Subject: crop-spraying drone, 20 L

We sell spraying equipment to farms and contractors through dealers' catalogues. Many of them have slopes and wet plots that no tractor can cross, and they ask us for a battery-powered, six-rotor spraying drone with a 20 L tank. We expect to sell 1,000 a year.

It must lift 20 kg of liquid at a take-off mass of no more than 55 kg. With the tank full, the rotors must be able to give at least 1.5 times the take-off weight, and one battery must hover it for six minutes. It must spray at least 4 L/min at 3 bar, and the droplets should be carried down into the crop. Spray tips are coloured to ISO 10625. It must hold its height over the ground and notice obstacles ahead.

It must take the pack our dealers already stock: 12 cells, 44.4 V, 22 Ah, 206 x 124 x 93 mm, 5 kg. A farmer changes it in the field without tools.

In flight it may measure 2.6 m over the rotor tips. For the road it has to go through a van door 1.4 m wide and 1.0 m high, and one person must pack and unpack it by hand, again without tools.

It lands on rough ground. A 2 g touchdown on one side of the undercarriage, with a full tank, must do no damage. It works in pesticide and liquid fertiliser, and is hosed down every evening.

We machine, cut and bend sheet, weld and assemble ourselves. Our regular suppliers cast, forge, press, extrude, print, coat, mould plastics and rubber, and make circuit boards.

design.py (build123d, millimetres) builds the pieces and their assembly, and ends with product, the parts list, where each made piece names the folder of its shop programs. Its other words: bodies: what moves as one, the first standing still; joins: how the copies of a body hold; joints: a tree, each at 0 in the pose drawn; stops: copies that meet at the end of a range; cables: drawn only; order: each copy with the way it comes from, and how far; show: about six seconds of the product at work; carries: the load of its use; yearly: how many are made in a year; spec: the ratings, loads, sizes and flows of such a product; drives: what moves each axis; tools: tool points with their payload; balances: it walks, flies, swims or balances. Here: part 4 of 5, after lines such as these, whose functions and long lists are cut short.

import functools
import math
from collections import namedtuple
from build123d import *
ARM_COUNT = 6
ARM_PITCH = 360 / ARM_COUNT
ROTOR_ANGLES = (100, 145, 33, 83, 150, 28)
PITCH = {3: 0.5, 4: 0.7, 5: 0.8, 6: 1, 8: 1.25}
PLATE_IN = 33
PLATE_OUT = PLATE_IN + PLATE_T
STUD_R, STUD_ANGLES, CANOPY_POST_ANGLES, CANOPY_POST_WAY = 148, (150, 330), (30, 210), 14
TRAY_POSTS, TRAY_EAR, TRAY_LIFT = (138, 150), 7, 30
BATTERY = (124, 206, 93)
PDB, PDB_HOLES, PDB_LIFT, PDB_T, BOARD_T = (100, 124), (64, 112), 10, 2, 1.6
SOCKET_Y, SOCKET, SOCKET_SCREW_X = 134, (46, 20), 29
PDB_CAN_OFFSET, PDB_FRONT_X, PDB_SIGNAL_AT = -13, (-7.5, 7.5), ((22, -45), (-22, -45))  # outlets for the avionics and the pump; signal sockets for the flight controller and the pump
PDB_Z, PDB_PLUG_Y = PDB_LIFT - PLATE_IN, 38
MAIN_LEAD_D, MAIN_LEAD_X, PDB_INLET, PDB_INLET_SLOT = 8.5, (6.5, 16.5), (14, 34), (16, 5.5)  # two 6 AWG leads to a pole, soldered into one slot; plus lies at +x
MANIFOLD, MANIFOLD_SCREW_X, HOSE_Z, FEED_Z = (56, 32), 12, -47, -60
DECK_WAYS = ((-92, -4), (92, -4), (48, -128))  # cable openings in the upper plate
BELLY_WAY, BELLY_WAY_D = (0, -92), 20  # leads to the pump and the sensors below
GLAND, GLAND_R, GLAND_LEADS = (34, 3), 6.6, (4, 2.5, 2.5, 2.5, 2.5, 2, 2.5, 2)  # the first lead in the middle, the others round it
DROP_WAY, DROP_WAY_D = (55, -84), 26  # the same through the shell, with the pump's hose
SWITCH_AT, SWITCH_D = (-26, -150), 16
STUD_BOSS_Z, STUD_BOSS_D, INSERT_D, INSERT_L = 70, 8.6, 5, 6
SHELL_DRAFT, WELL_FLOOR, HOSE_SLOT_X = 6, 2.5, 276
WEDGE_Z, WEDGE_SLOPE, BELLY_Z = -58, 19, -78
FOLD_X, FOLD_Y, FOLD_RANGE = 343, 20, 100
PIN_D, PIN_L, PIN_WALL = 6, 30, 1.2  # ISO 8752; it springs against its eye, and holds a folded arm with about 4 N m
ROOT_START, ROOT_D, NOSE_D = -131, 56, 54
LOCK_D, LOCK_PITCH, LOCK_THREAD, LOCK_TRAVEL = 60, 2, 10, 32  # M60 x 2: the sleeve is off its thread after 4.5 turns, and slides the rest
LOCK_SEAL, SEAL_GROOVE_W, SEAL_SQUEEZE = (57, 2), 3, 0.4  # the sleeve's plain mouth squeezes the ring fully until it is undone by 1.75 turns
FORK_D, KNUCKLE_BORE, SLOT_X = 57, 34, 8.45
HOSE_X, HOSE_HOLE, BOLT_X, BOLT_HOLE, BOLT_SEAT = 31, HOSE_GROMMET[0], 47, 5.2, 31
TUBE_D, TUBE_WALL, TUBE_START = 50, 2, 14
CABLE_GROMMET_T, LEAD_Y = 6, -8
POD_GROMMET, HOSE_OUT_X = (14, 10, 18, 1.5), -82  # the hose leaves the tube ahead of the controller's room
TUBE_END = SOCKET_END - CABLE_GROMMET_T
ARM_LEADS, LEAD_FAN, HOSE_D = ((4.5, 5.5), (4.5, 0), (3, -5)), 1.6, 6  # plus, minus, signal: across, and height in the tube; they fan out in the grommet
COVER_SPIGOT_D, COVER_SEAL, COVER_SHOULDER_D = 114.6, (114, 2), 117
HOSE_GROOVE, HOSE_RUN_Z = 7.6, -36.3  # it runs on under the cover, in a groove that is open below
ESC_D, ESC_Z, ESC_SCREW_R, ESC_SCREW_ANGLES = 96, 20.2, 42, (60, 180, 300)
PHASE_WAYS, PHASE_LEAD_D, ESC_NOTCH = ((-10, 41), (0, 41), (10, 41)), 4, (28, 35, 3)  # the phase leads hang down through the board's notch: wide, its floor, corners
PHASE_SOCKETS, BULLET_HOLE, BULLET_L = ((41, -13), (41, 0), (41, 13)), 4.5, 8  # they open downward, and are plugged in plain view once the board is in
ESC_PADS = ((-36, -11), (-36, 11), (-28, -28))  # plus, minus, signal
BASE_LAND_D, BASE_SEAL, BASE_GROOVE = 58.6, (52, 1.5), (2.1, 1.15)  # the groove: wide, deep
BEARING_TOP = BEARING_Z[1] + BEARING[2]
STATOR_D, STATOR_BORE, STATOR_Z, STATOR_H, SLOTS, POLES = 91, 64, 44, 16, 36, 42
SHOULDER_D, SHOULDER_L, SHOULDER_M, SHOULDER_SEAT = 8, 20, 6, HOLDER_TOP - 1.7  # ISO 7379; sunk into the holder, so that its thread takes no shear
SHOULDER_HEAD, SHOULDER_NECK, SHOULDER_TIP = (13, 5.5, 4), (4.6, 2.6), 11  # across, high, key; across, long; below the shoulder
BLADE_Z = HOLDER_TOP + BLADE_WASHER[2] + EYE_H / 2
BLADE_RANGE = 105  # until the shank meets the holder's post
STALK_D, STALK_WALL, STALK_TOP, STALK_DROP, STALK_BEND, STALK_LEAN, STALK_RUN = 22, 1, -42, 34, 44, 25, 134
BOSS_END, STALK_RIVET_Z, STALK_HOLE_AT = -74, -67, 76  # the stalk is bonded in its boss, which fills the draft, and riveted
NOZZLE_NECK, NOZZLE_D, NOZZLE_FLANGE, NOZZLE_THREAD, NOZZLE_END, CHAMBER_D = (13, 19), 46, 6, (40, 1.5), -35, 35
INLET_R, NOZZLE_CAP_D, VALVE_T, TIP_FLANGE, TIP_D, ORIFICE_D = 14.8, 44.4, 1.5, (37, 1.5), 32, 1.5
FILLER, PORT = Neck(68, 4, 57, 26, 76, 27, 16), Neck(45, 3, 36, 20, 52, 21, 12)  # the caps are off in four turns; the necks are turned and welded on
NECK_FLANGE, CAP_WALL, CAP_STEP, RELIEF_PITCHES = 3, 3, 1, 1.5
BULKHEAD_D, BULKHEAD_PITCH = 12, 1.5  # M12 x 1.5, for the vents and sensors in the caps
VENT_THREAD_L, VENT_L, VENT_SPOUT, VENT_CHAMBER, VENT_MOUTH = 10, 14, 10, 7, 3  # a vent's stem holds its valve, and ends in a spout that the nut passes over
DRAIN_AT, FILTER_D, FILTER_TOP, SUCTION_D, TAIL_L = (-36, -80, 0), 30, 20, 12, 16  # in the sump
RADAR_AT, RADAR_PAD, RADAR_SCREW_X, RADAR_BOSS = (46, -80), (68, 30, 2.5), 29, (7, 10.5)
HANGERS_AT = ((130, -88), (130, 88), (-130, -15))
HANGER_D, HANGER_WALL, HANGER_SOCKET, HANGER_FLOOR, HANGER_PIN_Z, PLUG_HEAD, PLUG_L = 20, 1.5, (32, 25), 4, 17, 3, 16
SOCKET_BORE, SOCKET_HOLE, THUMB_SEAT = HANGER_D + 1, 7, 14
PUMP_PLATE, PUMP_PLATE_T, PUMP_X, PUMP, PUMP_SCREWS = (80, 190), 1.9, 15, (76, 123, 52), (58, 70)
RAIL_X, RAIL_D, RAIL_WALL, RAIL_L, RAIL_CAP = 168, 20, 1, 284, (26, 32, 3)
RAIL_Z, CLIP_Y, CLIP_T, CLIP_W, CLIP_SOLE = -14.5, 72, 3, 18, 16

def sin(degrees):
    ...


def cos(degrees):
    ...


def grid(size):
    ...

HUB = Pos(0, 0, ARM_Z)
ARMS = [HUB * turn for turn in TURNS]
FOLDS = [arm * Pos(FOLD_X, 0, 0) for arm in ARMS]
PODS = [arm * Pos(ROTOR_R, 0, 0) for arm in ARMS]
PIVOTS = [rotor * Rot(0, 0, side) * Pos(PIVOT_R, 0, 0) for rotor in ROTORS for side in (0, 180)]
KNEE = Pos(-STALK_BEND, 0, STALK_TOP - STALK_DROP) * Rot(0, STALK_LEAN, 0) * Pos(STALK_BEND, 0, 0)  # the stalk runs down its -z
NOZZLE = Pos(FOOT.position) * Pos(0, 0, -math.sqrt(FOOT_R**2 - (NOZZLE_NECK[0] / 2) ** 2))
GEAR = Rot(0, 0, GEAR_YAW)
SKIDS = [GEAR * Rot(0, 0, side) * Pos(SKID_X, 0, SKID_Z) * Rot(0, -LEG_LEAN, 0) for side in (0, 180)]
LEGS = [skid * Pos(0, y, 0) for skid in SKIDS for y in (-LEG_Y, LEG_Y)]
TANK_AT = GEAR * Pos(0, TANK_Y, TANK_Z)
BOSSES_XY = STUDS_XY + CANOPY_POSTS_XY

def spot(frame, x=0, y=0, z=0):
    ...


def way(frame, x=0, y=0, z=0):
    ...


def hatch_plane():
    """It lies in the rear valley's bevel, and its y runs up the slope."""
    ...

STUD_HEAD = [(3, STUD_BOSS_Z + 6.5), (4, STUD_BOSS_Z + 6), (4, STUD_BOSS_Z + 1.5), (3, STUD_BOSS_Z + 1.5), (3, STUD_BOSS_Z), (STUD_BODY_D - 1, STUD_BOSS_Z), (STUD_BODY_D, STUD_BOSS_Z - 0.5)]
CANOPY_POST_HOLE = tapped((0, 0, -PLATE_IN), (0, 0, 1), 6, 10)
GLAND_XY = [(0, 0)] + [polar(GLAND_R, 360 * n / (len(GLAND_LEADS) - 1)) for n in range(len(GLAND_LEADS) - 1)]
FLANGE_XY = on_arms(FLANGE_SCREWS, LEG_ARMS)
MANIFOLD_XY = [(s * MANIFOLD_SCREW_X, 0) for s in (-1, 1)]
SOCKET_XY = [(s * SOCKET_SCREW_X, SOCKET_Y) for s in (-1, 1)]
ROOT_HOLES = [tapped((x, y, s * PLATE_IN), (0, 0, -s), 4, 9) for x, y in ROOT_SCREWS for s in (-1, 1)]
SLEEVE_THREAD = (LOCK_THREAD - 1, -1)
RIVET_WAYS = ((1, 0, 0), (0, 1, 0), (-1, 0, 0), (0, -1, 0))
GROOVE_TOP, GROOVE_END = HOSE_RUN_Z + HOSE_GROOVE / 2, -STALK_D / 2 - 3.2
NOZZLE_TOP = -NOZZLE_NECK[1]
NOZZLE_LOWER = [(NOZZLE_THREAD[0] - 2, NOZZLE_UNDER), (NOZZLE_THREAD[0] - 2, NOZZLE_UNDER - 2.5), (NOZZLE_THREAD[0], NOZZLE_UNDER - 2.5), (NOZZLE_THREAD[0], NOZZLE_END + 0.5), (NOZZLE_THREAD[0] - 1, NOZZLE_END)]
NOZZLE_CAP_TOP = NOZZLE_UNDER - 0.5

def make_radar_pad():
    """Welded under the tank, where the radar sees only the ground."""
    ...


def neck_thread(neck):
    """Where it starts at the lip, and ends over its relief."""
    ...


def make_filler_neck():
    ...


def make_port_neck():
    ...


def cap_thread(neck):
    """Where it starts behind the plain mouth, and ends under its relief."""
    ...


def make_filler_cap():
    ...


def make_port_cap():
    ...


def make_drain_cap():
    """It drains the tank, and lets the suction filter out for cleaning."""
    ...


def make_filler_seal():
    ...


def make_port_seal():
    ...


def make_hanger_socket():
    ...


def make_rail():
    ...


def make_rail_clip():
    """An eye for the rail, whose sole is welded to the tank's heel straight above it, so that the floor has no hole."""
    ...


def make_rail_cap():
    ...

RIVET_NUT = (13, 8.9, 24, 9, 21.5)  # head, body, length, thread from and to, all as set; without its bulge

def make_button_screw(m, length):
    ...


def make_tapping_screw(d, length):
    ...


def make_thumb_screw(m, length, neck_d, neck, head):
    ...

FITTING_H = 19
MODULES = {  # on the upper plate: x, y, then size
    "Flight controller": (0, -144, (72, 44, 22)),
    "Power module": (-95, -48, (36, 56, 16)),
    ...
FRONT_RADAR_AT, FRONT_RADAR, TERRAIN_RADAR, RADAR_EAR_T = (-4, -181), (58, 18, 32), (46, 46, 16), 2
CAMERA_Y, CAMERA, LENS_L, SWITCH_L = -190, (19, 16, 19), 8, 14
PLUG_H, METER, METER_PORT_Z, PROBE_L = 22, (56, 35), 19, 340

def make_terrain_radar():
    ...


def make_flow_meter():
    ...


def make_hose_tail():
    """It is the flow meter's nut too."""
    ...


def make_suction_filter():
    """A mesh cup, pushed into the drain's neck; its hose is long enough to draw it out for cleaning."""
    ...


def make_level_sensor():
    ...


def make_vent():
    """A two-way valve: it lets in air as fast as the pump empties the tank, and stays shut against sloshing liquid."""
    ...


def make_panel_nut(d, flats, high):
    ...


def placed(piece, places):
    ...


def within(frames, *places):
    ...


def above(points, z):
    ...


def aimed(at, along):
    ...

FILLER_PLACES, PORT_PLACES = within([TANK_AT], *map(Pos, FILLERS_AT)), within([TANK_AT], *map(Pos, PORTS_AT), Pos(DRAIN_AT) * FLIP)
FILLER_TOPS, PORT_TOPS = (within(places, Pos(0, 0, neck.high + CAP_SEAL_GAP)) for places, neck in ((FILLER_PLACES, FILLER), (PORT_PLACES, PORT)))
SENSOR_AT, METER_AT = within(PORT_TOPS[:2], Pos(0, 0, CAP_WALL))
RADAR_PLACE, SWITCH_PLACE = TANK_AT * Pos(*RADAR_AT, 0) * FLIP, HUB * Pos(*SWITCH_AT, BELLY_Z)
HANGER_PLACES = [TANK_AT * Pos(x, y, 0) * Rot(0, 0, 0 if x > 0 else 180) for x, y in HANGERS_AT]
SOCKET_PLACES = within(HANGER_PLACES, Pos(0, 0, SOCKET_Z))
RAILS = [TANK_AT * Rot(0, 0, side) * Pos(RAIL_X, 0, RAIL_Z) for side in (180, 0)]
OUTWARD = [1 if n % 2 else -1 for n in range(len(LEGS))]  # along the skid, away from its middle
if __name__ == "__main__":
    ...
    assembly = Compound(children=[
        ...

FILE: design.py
        *placed(make_hanger_socket(), SOCKET_PLACES),  # Hanger socket
        *placed(make_button_screw(6, 25), within(SOCKET_PLACES, Pos(0, 0, HANGER_FLOOR))),  # Tank screw
        *placed(make_thumb_screw(5, 30, 9, 7, 16), within(SOCKET_PLACES, aimed((THUMB_SEAT, 0, HANGER_PIN_Z), (1, 0, 0)))),  # Thumb screw
        *placed(make_filler_neck(), FILLER_PLACES),  # Filler neck
        *placed(make_filler_seal(), within(FILLER_PLACES, Pos(0, 0, FILLER.high))),  # Filler seal
        *placed(make_filler_cap(), FILLER_TOPS),  # Filler cap
        *placed(make_vent(), within(FILLER_TOPS, Pos(0, 0, CAP_WALL))),  # Vent
        *placed(make_port_neck(), PORT_PLACES),  # Port neck
        *placed(make_port_seal(), within(PORT_PLACES, Pos(0, 0, PORT.high))),  # Port seal
        *placed(make_port_cap(), PORT_TOPS[:2]),  # Port cap
        PORT_TOPS[2] * make_drain_cap(),  # Drain cap-1
        *placed(make_panel_nut(BULKHEAD_D, 17, 5), [*FILLER_TOPS, PORT_TOPS[0]]),  # Bulkhead nut
        SENSOR_AT * make_level_sensor(),  # Level sensor-1
        METER_AT * make_flow_meter(),  # Flow meter-1
        PORT_TOPS[1] * make_hose_tail(),  # Hose tail-1
        TANK_AT * Pos(DRAIN_AT) * make_suction_filter(),  # Suction filter-1
        RADAR_PLACE * make_radar_pad(),  # Radar pad-1
        RADAR_PLACE * Pos(0, 0, RADAR_PAD[2]) * make_terrain_radar(),  # Terrain radar-1
        *placed(make_tapping_screw(2.9, 9.5), within([RADAR_PLACE], *above([(-RADAR_SCREW_X, 0), (RADAR_SCREW_X, 0)], RADAR_BOSS[1] + RADAR_EAR_T))),  # Radar screw
        *placed(make_rail(), RAILS),  # Rail
        *placed(make_rail_cap(), within(RAILS, *[aimed((0, s * RAIL_L / 2, 0), (0, s, 0)) for s in (-1, 1)])),  # Rail cap
        *placed(make_rail_clip(), within(RAILS, *[Pos(0, y, 0) * Rot(90, 0, 0) for y in (-CLIP_Y, CLIP_Y)])),  # Rail clip
    ])


# ================================================================ Product
def copies(name, count, start=0):
    return [f"{name}-{n + 1}" for n in range(start, start + count)]


def of(k, **counts):
    """The copies that belong to arm, leg or skid k: Cover_screw=4 gives its four."""
    return [copy for name, count in counts.items() for copy in copies(name.replace("_", " "), count, k * count)]


def one(name, k=0):
    return f"{name}-{k + 1}"


def blades(k):
    return copies(("Clockwise blade", "Anticlockwise blade")[k % 2], 2, k // 2 * 2)


def thread(male, d, start, end, pitch=None):
    return {"male": male, "d": d, "pitch": pitch or PITCH[d], "from": list(start), "to": list(end)}


def tappings(*holes):
    return [thread(False, h.tap, h.at, Vector(h.at) + h.tap_depth * Vector(h.along)) for h in holes if h.tap]


def made(material, finish, **more):
    return {"material": material, "finish": finish, **more}


def unit(name, material, finish, grams, **more):
    return {"bought": name, "material": material, "finish": finish, "grams": grams, **more}


def catalogued(name, standard):
    """Screws and nuts are black stainless, for they are washed down with the spray. All shake, so nearly all are locked."""
    lock = ", thread lock" if standard.startswith(("ISO4762", "ISO7380")) and name not in NO_THREAD_LOCK else ""
    return {"bought": f"{standard} stainless{lock}", "material": "stainless steel 304", "finish": "black oxide"} if standard.startswith(("ISO", "TAP")) else {"bought": standard}


def standoff(m, length, material, grams):
    deep = min(10, length / 2)
    return unit(f"hexagon standoff M{m} x {length}, female-female, {material}", material, material, grams, threads=[thread(False, m, (0, 0, 0), (0, 0, deep)), thread(False, m, (0, 0, length), (0, 0, length - deep))])


def bulkhead(male, deep):
    return [thread(male, BULKHEAD_D, (0, 0, 0), (0, 0, -deep), BULKHEAD_PITCH)]


def neck_threads(neck):
    return [[thread(male, neck.d, *[(0, 0, z) for z in ends], neck.pitch)] for male, ends in ((True, neck_thread(neck)), (False, cap_thread(neck)))]


ALLOY, SOFT_ALLOY, CASTING, NYLON, LAMINATE = "aluminium 6061-T6", "aluminium 5052-H32", "aluminium A380", "PA6-GF30", "phenolic laminate"
ANODISED, PAINTED, BLACK, CARBON, RUBBER, ORANGE = "black anodised", "black paint", "black plastic", "black carbon fibre", "black rubber", "#ff5f0a plastic"
STUD_THREAD = thread(True, 4, (0, 0, STUD_HEAD[2][1]), (0, 0, STUD_HEAD[0][1]))
MADE = {
    "Lower plate": made(LAMINATE, CARBON),
    "Upper plate": made(LAMINATE, CARBON),
    "Battery tray": made(LAMINATE, CARBON),
    "Canopy": made("ASA", "white plastic"),
    "Window": made("acrylic", "#101214 plastic"),
    "Hatch": made("rubber EPDM", "white rubber"),
    "Canopy stud": made(ALLOY, ANODISED, threads=[STUD_THREAD]),
    "Canopy post": made(ALLOY, ANODISED, threads=[STUD_THREAD, *tappings(CANOPY_POST_HOLE)]),
    "Canopy gasket": made("rubber EPDM", RUBBER),
    "Arm seal": made("rubber EPDM", RUBBER),
    "Lower shell": made("ASA", BLACK),
    "Belly lid": made("ASA", BLACK),
    "Belly gland": made("rubber EPDM", RUBBER),
    "Hub post": made(ALLOY, "aluminium"),
    "Hanger spacer": made(ALLOY, "aluminium"),
    "Hub web": made("aluminium 6063-T6", "aluminium"),
    "Distribution board": made("FR4", "green"),
    "Root socket": made(CASTING, PAINTED, threads=tappings(*ROOT_HOLES)),
    "Lock ring": made("stainless spring steel 301", "stainless steel", flexible=True),
    "Lock sleeve": made(ALLOY, ANODISED, threads=[thread(False, LOCK_D, *[(x, 0, 0) for x in SLEEVE_THREAD], LOCK_PITCH)]),
    "Arm knuckle": made(ALLOY, ANODISED, threads=[thread(True, LOCK_D, (0, 0, 0), (LOCK_THREAD, 0, 0), LOCK_PITCH)]),
    "Arm tube": made(LAMINATE, CARBON),
    "Cable grommet": made("rubber EPDM", RUBBER),
    "Pod housing": made(CASTING, PAINTED),
    "Controller board": made("FR4", "green"),
    "Pod cover": made(NYLON, BLACK),
    "Motor plug": made("rubber EPDM", RUBBER),
    "Motor base": made(CASTING, PAINTED),
    "Bearing spacer": made(ALLOY, "aluminium"),
    "Flux ring": made("mild steel S235", PAINTED),
    "Rotor cap": made(CASTING, PAINTED),
    "Motor shaft": made("stainless steel 420", "stainless steel"),
    "Blade holder": made("aluminium 7075-T6", ANODISED),
    "Blade keeper": made(SOFT_ALLOY, ANODISED),
    "Clockwise blade": made(NYLON, "#2c2d30 plastic"),
    "Anticlockwise blade": made(NYLON, "#2c2d30 plastic"),
    "Blade thimble": made(ALLOY, ANODISED),
    "Stalk": made("aluminium 6063-T6", ANODISED),
    "Stalk foot": made("acetal (POM)", BLACK),
    "Nozzle body": made("acetal (POM)", BLACK, threads=[thread(True, NOZZLE_THREAD[0], (0, 0, NOZZLE_LOWER[2][1]), (0, 0, NOZZLE_END), NOZZLE_THREAD[1])]),
    "Swirl core": made("acetal (POM)", BLACK),
    "Nozzle tip": made("acetal (POM)", "#b9a23c plastic"),
    "Nozzle cap": made("PP", BLACK, threads=[thread(False, NOZZLE_THREAD[0], (0, 0, NOZZLE_CAP_TOP), (0, 0, NOZZLE_END), NOZZLE_THREAD[1])]),
    "Leg flange": made(ALLOY, PAINTED),
    "Leg sleeve": made(ALLOY, PAINTED),
    "Leg": made("aluminium 7075-T6", CARBON),
    "Brace": made(ALLOY, ANODISED),
    "Tee": made(NYLON, BLACK),
    "Skid": made(ALLOY, ANODISED),
    "Skid cap": made("rubber EPDM", RUBBER),
    "Hanger": made(ALLOY, PAINTED),
    "Hanger plug": made(ALLOY, PAINTED),
    "Hoop": made("aluminium 6063-T6", PAINTED),
    "Pump plate": made(SOFT_ALLOY, PAINTED),
    "Tank": made("HDPE", ORANGE),
    "Tank pad": made("HDPE", ORANGE),
    "Tank lug": made("HDPE", ORANGE),
    "Radar pad": made("HDPE", ORANGE),
    "Hanger socket": made(ALLOY, ANODISED),
    "Filler neck": made("HDPE", ORANGE, threads=neck_threads(FILLER)[0]),
    "Filler seal": made("rubber EPDM", RUBBER),
    "Filler cap": made("PP", BLACK, threads=neck_threads(FILLER)[1]),
    "Port neck": made("HDPE", ORANGE, threads=neck_threads(PORT)[0]),
    "Port seal": made("rubber EPDM", RUBBER),
    "Port cap": made("PP", BLACK, threads=neck_threads(PORT)[1]),
    "Drain cap": made("PP", BLACK, threads=neck_threads(PORT)[1]),
    "Rail": made(ALLOY, ANODISED),
    "Rail clip": made("HDPE", BLACK),
    "Rail cap": made("rubber EPDM", RUBBER),
}
STANDARD = {
    "ISO7380 M3x6": ["Board screw", "Controller screw"],
    "ISO7380 M3x8": ["Socket screw"],
    "ISO7380 M4x8": ["Manifold screw", "Pump screw"],
    "ISO7380 M4x10": ["Post screw", "Tray screw", "Lower root screw", "Upper root screw"],
    "ISO7380 M4x12": ["Shell screw", "Brace screw"],
    "ISO4762 M4x50": ["Tee bolt", "Skid bolt"],
    "ISO4762 M4x80": ["Flange screw"],
    "ISO7380 M5x10": ["Shaft screw", "Dog screw"],
    "ISO7380 M5x50": ["Leg bolt"],
    "ISO4762 M5x70": ["Arm bolt"],
    "ISO7380 M6x25": ["Tank screw"],
    "ISO4762 M6x90": ["Hanger bolt"],
    "ISO4762 M3x12": ["Cover screw"],
    "ISO4762 M4x10": ["Motor screw"],
    "ISO4762 M4x14": ["Clamp screw", "Holder screw"],
    "ISO7380 M6x12": ["Keeper screw"],
    "ISO10511 M4": ["Tee nut", "Skid nut"],
    "ISO7040 M5": ["Arm nut", "Leg nut"],
    "TAPPING 2.9x9.5": ["Radar screw", "Lid screw"],
    "TAPPING 2.9x16": ["Nozzle screw"],
    f"INSERT M4x{INSERT_L}": ["Canopy insert"],
    "BEARING 6001": ["Bearing outer ring", "Bearing inner ring"],
    **{f"ORING {bore}x{cord}": [name] for name, (bore, cord) in (("Cover seal", COVER_SEAL), ("Lock seal", LOCK_SEAL), ("Base seal", BASE_SEAL))},
}
NO_THREAD_LOCK = ("Tee bolt", "Skid bolt", "Leg bolt", "Arm bolt", "Shell screw")  # four have lock nuts; the last carries only the shell, which thread lock would craze
MOTOR_KIT = "frameless outrunner motor 9116, wound stator and N42SH magnet rotor, 36 slots, 42 poles, 100 rpm/V, 44 V 2400 W"
SAFETY_SWITCH = "piezo push button 16 mm with its nut, no moving part, 24 V 0.2 A, IP68"
BLADE_WASHER_UNIT = unit("plastic washer M8, 8.4 x 16 x 1, thin, nylon", "nylon", BLACK, 0.17)
BLADE_SPRING_UNIT = unit("disc spring DIN 2093 C, 16 x 8.2 x 0.4, 154 N, stainless", "stainless spring steel 301", "stainless steel", 0.47, flexible=True)
UNITS = {
    "Grommet": unit("rubber grommet for a 12 mm hole, 12 x 8, 2.5 mm panel", "rubber", RUBBER, 1, flexible=True),
    "Shell grommet": unit("rubber grommet for a 12 mm hole, 12 x 8, 1.8 mm panel", "rubber EPDM", RUBBER, 1, flexible=True),
    "Canopy screw": unit("thumb screw M6 x 10 with a plastic neck 50 long and a fluted head 22", "stainless steel 304", BLACK, 9, threads=[thread(True, 6, (0, 0, 0), (0, 0, -10))]),
    "Hose grommet": unit("rubber grommet for a 12 mm hole, 12 x 8, 2.5 mm panel", "rubber EPDM", RUBBER, 1, flexible=True),
    "Pod grommet": unit("rubber grommet for a 14 mm hole, 14 x 10, 4 mm panel", "rubber EPDM", RUBBER, 0.9, flexible=True),
    "Phase grommet": unit("sealing grommet for a 6 mm hole, 6 x 3.6, 2 mm panel, for a 4 mm lead", "rubber EPDM", RUBBER, 0.2, flexible=True),
    "Stalk grommet": unit("rubber grommet for an 11 mm hole, 11 x 9, 1 mm panel", "rubber EPDM", RUBBER, 0.3, flexible=True),
    "Breather": unit("self-adhesive membrane vent 10 mm on a polyester carrier, oleophobic, IP67", "PET", "white plastic", 0.05),
    "Hinge pin": unit(f"slotted spring pin ISO 8752 {PIN_D} x {PIN_L}, heavy duty, martensitic stainless", "hardened stainless steel 420, 48 HRC", "stainless steel", 3.9),
    "Tray post": standoff(4, TRAY_LIFT, "aluminium", 3),
    "Board standoff": standoff(3, PDB_LIFT, "brass", 1.6),
    "Flange washer": unit("large or penny washer ISO7093 M4, 12 x 1, stainless A2", "stainless steel 304", "stainless steel", 0.8),
    "Hanger washer": unit("large or penny washer ISO7093 M6, 18 x 1.6, stainless A2", "stainless steel 304", "stainless steel", 2.8),
    "Battery": unit("lithium polymer battery pack 12S 44.4 V 22 Ah 25 C, with protection circuit and thermistor", "plastic", "#303236 plastic", 5000),
    "Battery strap": unit("hook-and-loop battery strap 20 mm", "nylon webbing", "black fabric", 12, flexible=True),
    "Battery buffer": unit("rubber edge buffer, channel for a 2.5 mm panel, cut to 48 mm", "rubber EPDM", RUBBER, 5),
    "Battery socket": unit("anti-spark panel socket QS12, two poles, 250 A lasting, 500 A peak", "nylon", BLACK, 52, threads=[thread(False, 3, (x, 0, 0), (x, 0, -6)) for x, y in SOCKET_XY]),
    "Battery plug": unit("anti-spark cable plug QS12, two poles, 250 A lasting, 500 A peak", "nylon", BLACK, 48),
    "Safety switch": unit(SAFETY_SWITCH, "aluminium", ANODISED, 9, threads=[thread(True, SWITCH_D, (0, 0, 0), (0, 0, SWITCH_L), 1)]),
    "Switch nut": unit(SAFETY_SWITCH, "nickel brass", "nickel", 2.4, threads=[thread(False, SWITCH_D, (0, 0, 0), (0, 0, -3), 1)]),
    "Flight controller": unit("flight controller with redundant inertial sensors and two compasses, 5 V 3 W", "aluminium", ANODISED, 90),
    "Power module": unit("power module 24-60 V to 12 V 5 A and 5 V 3 A", "aluminium", ANODISED, 45),
    "CAN hub": unit("CAN hub with eight ports, 12 V", "plastic", BLACK, 25),

    "Radio": unit("frequency-hopping radio link 2.4 GHz for control and video, with its aerials, 12 V 6 W", "aluminium", ANODISED, 75),
    "RTK receiver": unit("dual-antenna RTK receiver, 5 V 1.5 W", "aluminium", ANODISED, 35),
    "Antenna": unit("active GNSS antenna 36 mm", "plastic", BLACK, 22),
    "Status lamp": unit("LED status lamp 12 V 1 W", "plastic", "white plastic", 8),
    "Obstacle radar": unit("obstacle radar 77 GHz, 12 V 2 W, IP67", "plastic", BLACK, 70),
    "Terrain radar": unit("terrain-following radar 24 GHz, 12 V 1.5 W, IP67", "plastic", BLACK, 60),
    "Camera": unit("flight camera 12 V 1.5 W, IP67", "plastic", BLACK, 14),
    "Manifold": unit("push-in manifold, one 8 mm inlet and six 6 mm outlets, 10 bar", "acetal", BLACK, 48, threads=[thread(False, 4, (x, y, 0), (x, y, -6.5)) for x, y in MANIFOLD_XY]),
    "Thermal pad": unit("silicone thermal gap pad 1 mm, 6 W/mK, self-adhesive", "silicone", "grey rubber", 2),
    "Circlip": unit("bore circlip DIN 472 28 x 1.2, groove 29.4 x 1.3, stainless", "stainless spring steel", "stainless steel", 1.8, flexible=True),
    "Stator": unit(MOTOR_KIT, "copper", "copper", 350),
    "Magnet ring": unit(MOTOR_KIT, "neodymium", "nickel", 60),
    "Preload washer": unit("wave spring washer 12 x 18 x 0.2, for 12 mm shaft, 25 N, stainless", "stainless spring steel 301", "stainless steel", 0.2, flexible=True),
    "Lower blade spring": BLADE_SPRING_UNIT,
    "Upper blade spring": BLADE_SPRING_UNIT,
    "Shaft washer": unit("large or penny washer ISO7093 M5, 15 x 1, stainless A2", "stainless steel 304", "stainless steel", 1.2),
    "Blade bush": unit("wrapped composite bush 8 x 10 x 12", "mild steel strip with sintered bronze and PTFE lining", "tin-plated steel", 2.54),
    "Lower blade washer": BLADE_WASHER_UNIT,
    "Upper blade washer": BLADE_WASHER_UNIT,
    "Blade bolt": unit("shoulder screw 8 x 20, M6, ISO 7379, stainless A4-80, thread lock", "stainless steel 316", "black oxide", 15.1, threads=[thread(True, SHOULDER_M, (0, 0, -SHOULDER_NECK[1]), (0, 0, -SHOULDER_TIP))]),
    "Stalk rivet": unit("blind rivet ISO 15977 3.2 x 8, aluminium with a stainless mandrel", "aluminium AlMg3.5", "aluminium", 0.41),
    "Foot rivet": unit("blind rivet ISO 15977 3.2 x 6, aluminium with a stainless mandrel", "aluminium AlMg3.5", ANODISED, 0.34),
    "Nozzle fitting": unit("push-in fitting M5, 6 mm tube, straight, 10 bar", "acetal", BLACK, 5, threads=[thread(True, 5, (0, 0, 0), (0, 0, -4))]),
    "Drip valve": unit("nozzle strainer with anti-drip valve and EPDM gasket, opens at 0.7 bar", "rubber EPDM", RUBBER, 4),
    "Pump": unit("brushless diaphragm pump 44 V 60 W, 5 L/min, 3.5 bar, with controller, IP67", "plastic", BLACK, 400, threads=[thread(False, 4, (x, y, 0), (x, y, 8)) for x, y in grid(PUMP_SCREWS)]),
    "Rivet nut": unit("closed-end blind rivet nut M6, flat head with seal, sheet 6-8.5, stainless", "stainless steel 316", "stainless steel", 8, threads=[thread(False, 6, *[(0, 0, -z) for z in RIVET_NUT[3:]])]),
    "Thumb screw": unit("thumb screw M5 x 30 with a fluted plastic head 16 and a nylon locking patch", "stainless steel 304", BLACK, 7, threads=[thread(True, 5, (0, 0, 0), (0, 0, -30))]),
    "Vent": unit("two-way tank breather valve M12 x 1.5 with its seal, FKM duckbill and umbrella: lets 5 L/min of air in at 10 mbar, opens outward at 20 mbar", "PP", BLACK, 3, threads=bulkhead(True, VENT_THREAD_L)),
    "Bulkhead nut": unit("gland lock nut M12 x 1.5, plastic", "PP", BLACK, 1, threads=bulkhead(False, 5)),
    "Level sensor": unit("capacitive level probe 340 mm, M12 x 1.5, 12 V", "PP", BLACK, 35, threads=bulkhead(True, 10)),
    "Flow meter": unit("turbine flow meter 0.5-10 L/min, M12 x 1.5, 12 V", "PP", BLACK, 60, threads=bulkhead(True, CAP_WALL + 14)),
    "Hose tail": unit("hose tail M12 x 1.5 female, for a 12 x 9 hose", "PP", BLACK, 3, threads=bulkhead(False, 16)),
    "Suction filter": unit("cup filter 30 mm, 50 mesh, with a push-in collar 36 and a tail for a 12 x 9 hose", "PP", BLACK, 9),
}

ARM_NUMBERS = range(ARM_COUNT)
BODIES, JOINTS, STOPS, DRIVES, JOINS = {"frame": ["Lower plate-1"]}, [], [], [], []
STOW = 80  # the blades lie back along the arm


def stowed(k):
    turn = (90 - ROTOR_ANGLES[k] + k * ARM_PITCH + 180) % 360 - 180
    return {f"rotor {k + 1}": turn if k % 2 else -turn, f"blade {2 * k + 1}": STOW, f"blade {2 * k + 2}": -STOW}


def unlocked(k):
    return {f"lock {k + 1}": 360 * LOCK_TRAVEL // LOCK_PITCH}


for k in ARM_NUMBERS:
    n, following = k + 1, (k + 1) % ARM_COUNT
    BODIES[f"sleeve {n}"] = of(k, Lock_sleeve=1)
    BODIES[f"arm {n}"] = of(k, Arm_knuckle=1, Lock_seal=1, Hinge_pin=1, Arm_tube=1, Hose_grommet=1, Cable_grommet=1, Arm_bolt=1, Arm_nut=1, Pod_housing=1, Clamp_screw=2, Dog_screw=1, Thermal_pad=1, Phase_grommet=3, Controller_board=1, Controller_screw=3, Pod_cover=1, Cover_seal=1,
                            Pod_grommet=1, Breather=1, Cover_screw=4, Motor_base=1, Motor_plug=1, Base_seal=1, Motor_screw=4, Bearing_outer_ring=2, Bearing_spacer=1, Circlip=1, Stator=1, Stalk=1, Stalk_rivet=4, Stalk_grommet=1, Stalk_foot=1, Foot_rivet=2, Nozzle_body=1, Nozzle_screw=1, Nozzle_fitting=1,
                            Drip_valve=1, Swirl_core=1, Nozzle_tip=1, Nozzle_cap=1)
    BODIES[f"bell {n}"] = of(k, Rotor_cap=1, Flux_ring=1, Magnet_ring=1, Motor_shaft=1, Bearing_inner_ring=2, Preload_washer=1, Shaft_washer=1, Shaft_screw=1, Blade_holder=1, Holder_screw=4,
                             Lower_blade_washer=2, Upper_blade_washer=2, Lower_blade_spring=2, Upper_blade_spring=2, Blade_keeper=1, Keeper_screw=1, Blade_bolt=2)
    JOINTS += [
        {"name": f"lock {n}", "type": "screw", "on": "frame", "moves": f"sleeve {n}", "at": spot(FOLDS[k]), "axis": way(ARMS[k], x=-1), "pitch": LOCK_PITCH, "range": [0, *unlocked(k).values()],
         "holds_by": of(k, Lock_seal=1, Lock_sleeve=1)},
        {"name": f"fold {n}", "type": "hinge", "on": "frame", "moves": f"arm {n}", "at": spot(FOLDS[k], y=FOLD_Y), "axis": [0, 0, 1], "range": [0, FOLD_RANGE],
         "after": {**unlocked(k), **stowed(k), **unlocked(following), **stowed(following), **stowed((k + 2) % ARM_COUNT), f"fold {following + 1}": 60}, "holds_by": of(k, Hinge_pin=1, Root_socket=1)},  # the arms fold round together
        {"name": f"rotor {n}", "type": "hinge", "on": f"arm {n}", "moves": f"bell {n}", "at": spot(PODS[k], z=BEARING_TOP), "axis": [0, 0, 1 if k % 2 else -1]},
    ]
    STOPS += [{"joint": f"fold {n}", "at": end, "between": of(k, Arm_knuckle=1, Root_socket=1)} for end in (0, FOLD_RANGE)]
    DRIVES.append({"joint": f"rotor {n}", "by": of(k, Stator=1, Magnet_ring=1), "rated": 3, "peak": 5.2, "speed": 4000 * 6})  # direct: 0.095 N m an ampere, 55 A at most
    for p, blade in enumerate(blades(k), 2 * k):
        BODIES[f"blade {p + 1}"] = [blade, *of(p, Blade_thimble=1, Blade_bush=1)]
        JOINS += [[blade, one("Blade thimble", p), "overmould"], [one("Blade bush", p), one("Blade thimble", p), "press"]]
        JOINTS.append({"name": f"blade {p + 1}", "type": "hinge", "on": f"bell {n}", "moves": f"blade {p + 1}", "at": spot(PIVOTS[p], z=BLADE_Z), "axis": [0, 0, 1],
                       "range": [-BLADE_RANGE, BLADE_RANGE], "holds_by": of(p, Upper_blade_washer=1, Blade_thimble=1)})
    JOINS += [[one(a, k), one(b, k), how] for a, b, how in (
        ("Hinge pin", "Arm knuckle", "press"), ("Arm tube", "Pod housing", "clamp"), ("Stator", "Motor base", "glue"), ("Magnet ring", "Flux ring", "glue"),
        ("Flux ring", "Rotor cap", "glue"), ("Motor shaft", "Rotor cap", "press"), ("Arm tube", "Arm knuckle", "glue"), ("Thermal pad", "Pod housing", "glue"),
        ("Circlip", "Motor base", "snap"), ("Hose grommet", "Arm knuckle", "snap"), ("Cable grommet", "Pod housing", "press"), ("Lock ring", "Root socket", "snap"),
        ("Motor plug", "Motor base", "press"), ("Pod grommet", "Arm tube", "snap"), ("Stalk", "Pod cover", "glue"), ("Breather", "Pod cover", "glue"), ("Stalk grommet", "Stalk", "snap"))]
    JOINS += [[one(seal, k), one(seat, k), "press"] for seal, seat in (("Cover seal", "Pod cover"), ("Lock seal", "Arm knuckle"))]  # stretched on
    JOINS += [[rivet, one(held, k), "crimp"] for rivets, socket in ((of(k, Stalk_rivet=4), "Pod cover"), (of(k, Foot_rivet=2), "Stalk foot")) for rivet in rivets for held in ("Stalk", socket)]
    JOINS += [[grommet, one("Pod housing", k), "snap"] for grommet in of(k, Phase_grommet=3)]
    JOINS += [[inner, one("Motor shaft", k), "glue"] for inner in of(k, Bearing_inner_ring=2)]  # medium-strength retaining compound, which cures under the wave washer's preload; the shaft's washer bears the thrust
    JOINS += [[one(name, k), "Lower plate-1", "glue"] for name in ("Arm seal", "Canopy gasket")]
JOINS += [[one("Leg sleeve", k), one("Leg flange", k), "weld"] for k in range(len(LEGS))]  # TIG, as is the cradle
JOINS += [[one("Tee", k), held, "glue"] for k in range(len(LEGS)) for held in (one("Leg", k), one("Skid", k // 2))]
JOINS += [[one("Hanger", k), other, "weld"] for k in range(len(HANGERS_AT)) for other in (one("Hanger plug", k), "Hoop-1")] + [["Pump plate-1", "Hoop-1", "weld"]]
JOINS += [[neck, "Tank-1", "weld"] for neck in of(0, Filler_neck=2, Port_neck=3)]  # spin-welded
JOINS += [[pad, "Tank-1", "weld"] for pad in of(0, Tank_pad=2, Tank_lug=1, Rail_clip=4, Radar_pad=1)]  # on a hot plate
JOINS += [[nut, "Tank-1", "crimp"] for nut in copies("Rivet nut", len(HANGERS_AT))]
JOINS += [[one(f"{tube_name} cap", k), one(tube_name, k // 2), "press"] for tube_name in ("Skid", "Rail") for k in range(4)] + [[one("Rail clip", k), one("Rail", k // 2), "press"] for k in range(4)]
JOINS += [[insert, "Canopy-1", "press"] for insert in copies("Canopy insert", len(BOSSES_XY))]  # set with heat
JOINS += [[one(a, k), b, how] for k in range(2) for a, b, how in (("Grommet", "Upper plate-1", "snap"), ("Shell grommet", "Lower shell-1", "snap"), ("Battery buffer", "Upper plate-1", "glue"))]
DECK_UNITS = [one(name) for name in MODULES] + of(0, Antenna=2, Status_lamp=1)
JOINS += [[copy, "Upper plate-1", "glue"] for copy in DECK_UNITS] + [["Obstacle radar-1", "Lower plate-1", "glue"]]  # on adhesive pads
JOINS += [["Window-1", "Canopy-1", "glue"], ["Hatch-1", "Canopy-1", "snap"], ["Belly gland-1", "Lower plate-1", "glue"], ["Camera-1", "Lower shell-1", "glue"]]
JOINS += [["Suction filter-1", "Port neck-3", "press"]]
JOINS += [["Battery plug-1", "Battery socket-1", "press"]]  # held by its sprung contacts and pulled by hand
JOINS += [[strap, held, "tie"] for strap in copies("Battery strap", 2) for held in ("Battery-1", "Battery tray-1")]  # closed by hook and loop

# ---- Order of assembly
TOP, UNDER = [0, 0, 1], [0, 0, -1]


def put(names, side=None, travel=30, **more):
    return {"put": [names] if isinstance(names, str) else names, **({"from": side, "travel": travel} if side else {}), **more}


def group(name, steps, side, travel):
    """Built on the bench, then put in as one."""
    return [{"group": name, "steps": steps}, put("@" + name, side, travel)]


def pod_steps(k):
    out, across, down_stalk = way(ARMS[k], x=1), way(ARMS[k], y=1), way(PODS[k] * KNEE, z=-1)
    lower, upper = ([one("Bearing outer ring", 2 * k + i), one("Bearing inner ring", 2 * k + i)] for i in (0, 1))
    bell = [put(one("Rotor cap", k)), put(one("Motor shaft", k), TOP, 60), put(one("Flux ring", k), UNDER, 45), put(one("Magnet ring", k), UNDER, 40)]
    motor = [put(one("Motor base", k)), put(lower, TOP, 50), put(one("Bearing spacer", k), TOP, 40), put(upper, TOP), put(one("Circlip", k), TOP), put(one("Stator", k), TOP, 40), put(one("Preload washer", k), TOP),
             *group(f"bell {k + 1}", bell, TOP, 50), put(one("Shaft washer", k), UNDER), put(one("Shaft screw", k), UNDER), put(of(k, Motor_plug=1, Base_seal=1), UNDER)]
    nozzle = [put(one("Nozzle body", k)), put(one("Nozzle fitting", k), TOP, 40), put(one("Drip valve", k), UNDER), *group(f"tip {k + 1}", [put(one("Nozzle tip", k)), put(one("Swirl core", k), TOP)], UNDER, 30),
              put(one("Nozzle cap", k), UNDER)]
    cover = [put(one("Pod cover", k)), put(one("Cover seal", k), TOP), put(one("Breather", k), TOP), put(one("Stalk", k), UNDER, 40),
             *[put(rivet, way(ARMS[k], *side), 60) for rivet, side in zip(of(k, Stalk_rivet=4), RIVET_WAYS)], put(one("Stalk grommet", k), way(PODS[k] * KNEE, x=-1)),
             put(one("Stalk foot", k), down_stalk, 50), *[put(rivet, way(ARMS[k], y=s)) for rivet, s in zip(of(k, Foot_rivet=2), (1, -1))], *group(f"nozzle {k + 1}", nozzle, UNDER, 30),
             put(one("Nozzle screw", k), way(ARMS[k], y=-1))]
    pod = [put(one("Pod housing", k)), put(one("Cable grommet", k), way(ARMS[k], x=-1), 90), put(of(k, Phase_grommet=3), TOP), *group(f"motor {k + 1}", motor, TOP, 30), put(of(k, Motor_screw=4), UNDER, 80), put(one("Thermal pad", k), UNDER, 70), put(one("Controller board", k), UNDER, 70),
           put(of(k, Controller_screw=3), UNDER, 80), *group(f"cover {k + 1}", cover, UNDER, 30), put(of(k, Cover_screw=4), UNDER)]
    return [*group(f"pod {k + 1}", pod, out, 100), put(one("Dog screw", k), TOP), put(of(k, Clamp_screw=2), across, 50), put(one("Pod grommet", k), UNDER, 20)]


def arm_steps(k):
    out = way(ARMS[k], x=1)
    knuckle = [put(one("Arm knuckle", k)), put(one("Lock seal", k), way(ARMS[k], x=-1))]
    return [put(one("Lock sleeve", k), out, 60), put(one("Arm seal", k), out, 60), put(one("Lock ring", k), out, 40), *group(f"knuckle {k + 1}", knuckle, out, 30),
            put(one("Hinge pin", k), UNDER, 60, aside={one("Lock sleeve", k): way(ARMS[k], x=-LOCK_TRAVEL)}),  # the sleeve is slid back for ring, knuckle and pin
            put(one("Arm tube", k), out, 60), put(one("Arm bolt", k), TOP, 80), put(one("Arm nut", k), UNDER), put(one("Hose grommet", k), UNDER, 20), *pod_steps(k)]


def gear_steps(s):
    """The bolts of legs and tees are shear pins with lock nuts, not drawn tight on the tubes. Adhesive fills the tees' draft, so nothing rocks."""
    skid, legs = SKIDS[s], (2 * s, 2 * s + 1)
    along = {k: way(skid, y=OUTWARD[k]) for k in legs}
    runner = [put(one("Skid", s)), *[put(one("Tee", k), along[k], 330) for k in legs], put(of(s, Skid_bolt=2), way(skid, x=1), 60), put(of(s, Skid_nut=2), way(skid, x=-1)),
              *[put(one("Skid cap", k), along[k], 80) for k in legs]]
    pair = [put(one("Brace", s)), *[put(one(name, k), along[k], 45) for name in ("Leg", "Brace screw") for k in legs]]
    return [*group(f"legs {s + 1}", pair, way(skid, z=-1), 110), put(of(s, Leg_bolt=2), way(skid, x=1), 60), put(of(s, Leg_nut=2), way(skid, x=-1)), *group(f"skid {s + 1}", runner, way(skid, z=-1), 80),
            *[step for k in legs for step in (put(one("Tee bolt", k), along[k], 60), put(one("Tee nut", k), way(skid, y=-OUTWARD[k]), 20))]]


def rail_steps(s):
    return [put(of(s, Rail_clip=2), way(RAILS[s], x=1, z=-1)), put(one("Rail", s), way(RAILS[s], y=1), RAIL_L), *[put(one("Rail cap", 2 * s + i), way(RAILS[s], y=end), 40) for i, end in enumerate((-1, 1))]]


def cap_steps(kind, k, fitting, nut, travel=30):
    steps = [put(one(f"{kind} cap", k)), put(one(f"{kind} seal", k), UNDER), put(fitting, TOP, travel), put(nut, UNDER, travel)]
    return group(f"{kind.lower()} cap {k + 1}", steps, TOP, PROBE_L + 70 if kind == "Port" else 80)


CRADLE_STEPS = [put("Hoop-1"), put(copies("Hanger", 3), TOP, 100), put(copies("Hanger plug", 3), TOP), put("Pump plate-1", TOP), put("Pump-1", TOP, 150), put(copies("Pump screw", 4), UNDER)]
TANK_STEPS = [put("Tank-1"), put(of(0, Filler_neck=2, Port_neck=2, Tank_pad=2, Tank_lug=1), TOP, 80), put(["Port neck-3", "Radar pad-1"], UNDER), *rail_steps(0), *rail_steps(1),
              put(copies("Rivet nut", 3), TOP), put(copies("Hanger socket", 3), TOP), put(copies("Tank screw", 3), TOP, 60), put("Terrain radar-1", UNDER), put(copies("Radar screw", 2), UNDER),
              *cap_steps("Filler", 0, "Vent-1", "Bulkhead nut-1"), *cap_steps("Filler", 1, "Vent-2", "Bulkhead nut-2"),
              *cap_steps("Port", 0, "Level sensor-1", "Bulkhead nut-3", PROBE_L + 10), *cap_steps("Port", 1, "Flow meter-1", "Hose tail-1"),
              put("Suction filter-1", UNDER, 70), *group("drain cap", [put("Drain cap-1"), put("Port seal-3", TOP)], UNDER, 30)]
SHELL_STEPS = [put("Lower shell-1"), put("Camera-1", path=[[0, 12, 0], [0, 0, 40]]), put(of(0, Shell_grommet=2, Safety_switch=1), UNDER), put("Switch nut-1", TOP, 50)]
DECK_STEPS = [put("Upper plate-1"), put(copies("Grommet", 2), TOP), put("Battery buffer-1", [0, -1, 0]), put("Battery buffer-2", [0, 1, 0]), put("Battery socket-1", UNDER), put(copies("Socket screw", 2), TOP)]
CANOPY_STEPS = [put("Canopy-1"), put("Window-1", UNDER, 170), put(copies("Canopy insert", 4), UNDER, 130), put(of(0, Canopy_stud=2, Canopy_post=2), UNDER, 130)]
ORDER = [
    put("Lower plate-1"),
    put(of(0, Manifold=1, Obstacle_radar=1), UNDER, 200), put(copies("Manifold screw", 2), TOP),
    put(of(0, Board_standoff=4, Tray_post=4, Belly_gland=1, Canopy_gasket=6, Root_socket=6) + copies("Hub post", 4, 4), TOP, 40),
    put(of(0, Board_screw=4, Tray_screw=4, Post_screw=4, Lower_root_screw=24), UNDER, 220),
    put("Distribution board-1", TOP, 80), put(copies("Board screw", 4, 4), TOP, 80),
    put(of(0, Hub_post=4, Hanger_spacer=3, Hub_web=8), TOP, 80), *group("deck", DECK_STEPS, TOP, 30), put(copies("Upper root screw", 24) + copies("Post screw", 8, 4), TOP),
    *[step for k in range(len(LEGS)) for step in group(f"leg mount {k + 1}", [put(one("Leg flange", k)), put(one("Leg sleeve", k), UNDER)], UNDER, 30)],
    put(copies("Flange washer", len(FLANGE_XY)), TOP), put(copies("Flange screw", len(FLANGE_XY)), TOP, 90),
    *group("shell", SHELL_STEPS, UNDER, 220), put(copies("Shell screw", 4), UNDER, 60),
    *gear_steps(0), *gear_steps(1),
    *[step for k in ARM_NUMBERS for step in arm_steps(k)],  # leads are plugged in through the open bay, and hoses through the shell's hand hole
    put("Belly lid-1", UNDER), put(copies("Lid screw", 4), UNDER), put("Battery tray-1", TOP, 60), put(copies("Tray screw", 4, 4), TOP, 60),
    *group("cradle", CRADLE_STEPS, UNDER, 200), put(copies("Hanger washer", 3), TOP), put(copies("Hanger bolt", 3), TOP, 100),
    {"group": "tank", "steps": TANK_STEPS}, put("@tank", path=[[0, 0, -30], way(GEAR, y=-420)]),
    *[put(one("Thumb screw", k), way(place, x=1), 32) for k, place in enumerate(HANGER_PLACES)],
    put(DECK_UNITS, TOP), put("Battery-1", TOP, 60), put(copies("Battery strap", 2), in_place="threaded"),
    *group("canopy", CANOPY_STEPS, TOP, 150), *[put(one("Canopy screw", k), path=[[0, 0, -60], way(Rot(0, 0, angle), x=400)]) for k, angle in enumerate(CANOPY_POST_ANGLES)],
    put(copies("Blade holder", 6), TOP), put(copies("Holder screw", 24), TOP, 40), put(copies("Lower blade washer", 12), TOP),
    *[step for k in ARM_NUMBERS for p, blade in enumerate(blades(k), 2 * k) for step in group(f"blade {p + 1}", [put(one("Blade thimble", p)), put(blade, TOP), put(one("Blade bush", p), TOP)], TOP, 30)],
    put(copies("Upper blade washer", 12), TOP), put(copies("Lower blade spring", 12), TOP), put(copies("Upper blade spring", 12), TOP), put(copies("Blade keeper", 6), TOP), put(of(0, Keeper_screw=6, Blade_bolt=12), TOP),
    put("Battery plug-1", path=[[0, 0, 25], way(hatch_plane().location, z=100)]), put("Hatch-1", way(hatch_plane().location, z=1)),
]


# ---- Leads and hoses
def run(body, frame, *stations):
    """Stations along a lead, each a place and a heading in the frame."""
    return [[body, spot(frame, *at), way(frame, *Vector(heading).normalized())] for at, heading in stations]


def lead(d, finish, *runs):
    return {"d": d, "finish": finish, "through": [station for part in runs for station in part]}


EAST, NORTH, WEST, SOUTH, RISE, FALL = (1, 0, 0), (0, 1, 0), (-1, 0, 0), (0, -1, 0), (0, 0, 1), (0, 0, -1)
PDB_TOP, PHASE_LOOP_Z, HOSE_BOWS = PDB_Z + PDB_T, -16, (-23, 23, 23, -10, 23, 23)  # each hose bows past hanger and leg
SLACK = [(80 + 44 * n, 14 if n % 2 else -14) for n in range(7)]  # the leads lie in waves in the arm's tube, which give the 52 mm that the fold draws


def arm_leads(k):
    arm, side, row = f"arm {k + 1}", round(math.copysign(1, cos(k * ARM_PITCH))), round(sin(k * ARM_PITCH))
    leads = []
    for (d, level), (finish, offset), (x, y) in zip(ARM_LEADS, (("red rubber", 3.6), (RUBBER, -3.6), ("grey rubber", PDB_CAN_OFFSET)), ESC_PADS):
        clear = ((side * (96 - offset * row), row * 76, level - 10), (0, row, 0.1)) if row else ((side * 146, 17, level - 6), (side, 0, 0.1))
        leads.append(lead(d, finish, run("frame", HUB, ((side * PDB[0] / 2, row * PDB_PLUG_Y + offset, PDB_TOP + 4), (side, 0, 0)), clear),
                          run("frame", FOLDS[k], ((ROOT_START - 6, -4, level), EAST), ((-84, 10, level), EAST), ((-30, -10, level), EAST)), run(arm, FOLDS[k], ((SLOT_X + 16, LEAD_Y, level), EAST), ((BOLT_X + 3, LEAD_Y - 2, level), EAST), *[((u, v, level), EAST) for u, v in SLACK]),
                          run(arm, PODS[k], ((TUBE_END + CABLE_GROMMET_T / 2, LEAD_Y, LEAD_FAN * level), EAST), ((x - 8, y, level + 2), (1, y / 40, 0.5)), ((x, y, ESC_Z - BOARD_T), RISE))))
    for (x, y), (u, v) in zip(PHASE_WAYS, PHASE_SOCKETS):
        across = Vector(u - x, v - y, 0)
        leads.append(lead(PHASE_LEAD_D, RUBBER, run(arm, PODS[k], ((x, y, STATOR_Z - 3), FALL), ((x, y, ESC_Z - 14), FALL), (Vector(x, y, PHASE_LOOP_Z) + across / 2, across), ((u, v, ESC_Z - BOARD_T - BULLET_L), RISE))))
    s = math.copysign(1, HOSE_BOWS[k])
    return leads + [lead(HOSE_D, RUBBER, run("frame", ARMS[k], ((MANIFOLD[0] / 2, 0, HOSE_Z), EAST), ((146, HOSE_BOWS[k], HOSE_Z), EAST), ((212, 16 * s, HOSE_Z), (1, -0.2 * s, 0)), ((HOSE_SLOT_X - 4, 0, HOSE_Z - 5), (1, 0, -0.35)), ((314, 9, -61), (1, 0.3, 0))),
                         run(arm, FOLDS[k], ((HOSE_X - 24, 12, -60), (1, -0.2, 0.1)), ((HOSE_X, 0, -34), RISE), ((HOSE_X + 0.2, 0, -28), (0.08, 0, 1)), ((BOLT_X + 6, 9, -4), (1, 0.1, 0.2)), ((BOLT_X + 60, 0, -17), EAST), ((SLACK[-1][0] - 30, 0, -17), EAST)),
                         run(arm, PODS[k], ((HOSE_OUT_X - 19, 0, -13.5), EAST), ((HOSE_OUT_X, 0, -TUBE_D / 2), (0.4, 0, -1)), ((HOSE_OUT_X + 20, 0, HOSE_RUN_Z), EAST), ((GROOVE_END - 2, 0, HOSE_RUN_Z), EAST),
                             ((1, 0, HOSE_RUN_Z - 18), FALL), ((0, 0, STALK_RIVET_Z), FALL), ((0, 0, STALK_TOP - STALK_DROP), FALL)),
                         run(arm, PODS[k] * KNEE, ((4, 0, 34 - STALK_HOLE_AT), FALL), ((0.5 - STALK_D / 2, 0, -STALK_HOLE_AT), (-1, 0, -0.6))),
                         run(arm, PODS[k] * NOZZLE, ((-INLET_R - 3, 0, 44), FALL), ((-INLET_R - 1.5, 0, 14), (0.1, 0, -1)), ((-INLET_R, 0, NOZZLE_TOP + FITTING_H), FALL)))]


def port(name, side, shift=0):
    """A module's socket in the middle of one of its sides."""
    x, y, (w, length, high) = MODULES[name]
    return x + side[0] * w / 2 + side[1] * shift, y + side[1] * length / 2 + side[0] * shift, PLATE_OUT + 9


def hub_lead(d, *stations, finish="grey rubber"):
    return lead(d, finish, run("frame", HUB, *stations))


def through_gland(n):
    at = Vector(BELLY_WAY) + GLAND_XY[n]
    return [((at.X, at.Y, z), FALL) for z in (GLAND[1] - PLATE_IN, -PLATE_OUT)]


def to_belly(n, name="CAN hub", side=NORTH):
    """From a module beside the deck's opening down through both plates."""
    (x, y), (u, v), s = DECK_WAYS[1], BELLY_WAY, 3 * n - 6
    return [(port(name, side, side[1] * s), side), ((x + s, y + 4 * side[1], PLATE_IN), FALL), ((x + 24 + s, y - 50, 6), SOUTH), ((u + 62, v - 14 + s, -12), WEST), *through_gland(n + 1)]


def to_drop(shift):
    return [((DROP_WAY[0] - 26, DROP_WAY[1] - 8, -54), EAST), ((DROP_WAY[0] + shift, DROP_WAY[1] - 7, BELLY_Z), FALL)]


# The 44.4 V pack feeds everything; its anti-spark plug, behind the hatch, is the isolator. The drives stay dead until the safety switch under the belly is pressed, and it or the radio's disarm stops them.
# 44.4 V, 150 A in hover with a full tank and 335 A peak: battery - plug and socket - distribution board, two 6 AWG to a pole. The pack's own protection guards it.
# 44.4 V, 24 A in hover and 55 A peak: distribution board - each controller board, 12 AWG; the stator's three phase leads plug into that.
# 44.4 V, 1.4 A behind a 5 A fuse on the board: pump. 44.4 V, 2 A at most behind a 3 A fuse: power module.
# 12 V 5 A and 5 V 3 A from the power module: flight controller, RTK receiver and, through the CAN hub, radio, lamp, radars, flow meter and level probe.
# The safety switch is an input of the flight controller.
# Throttle, by CAN at 500 kbit/s with a PWM line to fall back on: flight controller - distribution board - each controller board and the pump. The rotors have no brakes or encoders.
# A second CAN bus: flight controller - CAN hub, and RTK receiver.
CABLES = [cable for k in ARM_NUMBERS for cable in arm_leads(k)]
for x, finish in [(s * x, finish) for s, finish in ((1, "red rubber"), (-1, RUBBER)) for x in MAIN_LEAD_X]:
    CABLES += [hub_lead(MAIN_LEAD_D, ((x, BATTERY[1] / 2, 84), NORTH), ((x, SOCKET_Y, PLATE_OUT + PLUG_H), FALL), finish=finish),
               hub_lead(MAIN_LEAD_D, ((x, SOCKET_Y, PLATE_IN - 14), FALL), ((x, SOCKET_Y - 36, -13), SOUTH), ((x + math.copysign(PDB_INLET[0] - sum(MAIN_LEAD_X) / 2, x), PDB_INLET[1] + 2, PDB_TOP + 5), SOUTH), finish=finish)]
CABLES += [
    hub_lead(4, ((PDB_FRONT_X[0], -PDB[1] / 2, PDB_TOP + 4), SOUTH), ((-50, -100, -12), WEST), ((-112, -40, 8), NORTH), ((DECK_WAYS[0][0], DECK_WAYS[0][1] + 4, PLATE_IN), RISE), (port("Power module", NORTH), SOUTH), finish="red rubber"),
    hub_lead(4, (port("Power module", SOUTH), SOUTH), (port("Flight controller", WEST), EAST)),
    hub_lead(3, (port("Power module", SOUTH, -12), SOUTH), ((-46, -113, PLATE_OUT + 14), EAST), ((46, -113, PLATE_OUT + 14), EAST), (port("CAN hub", SOUTH, 12), NORTH), finish="red rubber"),
    hub_lead(4, (port("Flight controller", EAST, -8), EAST), (port("CAN hub", SOUTH), NORTH)),
    hub_lead(3, (port("Flight controller", EAST, 12), EAST), ((DECK_WAYS[2][0] + 2, DECK_WAYS[2][1], PLATE_IN), FALL), ((40, -112, -6), (-0.2, 0.7, -0.4)), ((*PDB_SIGNAL_AT[0], PDB_TOP + 6), NORTH)),
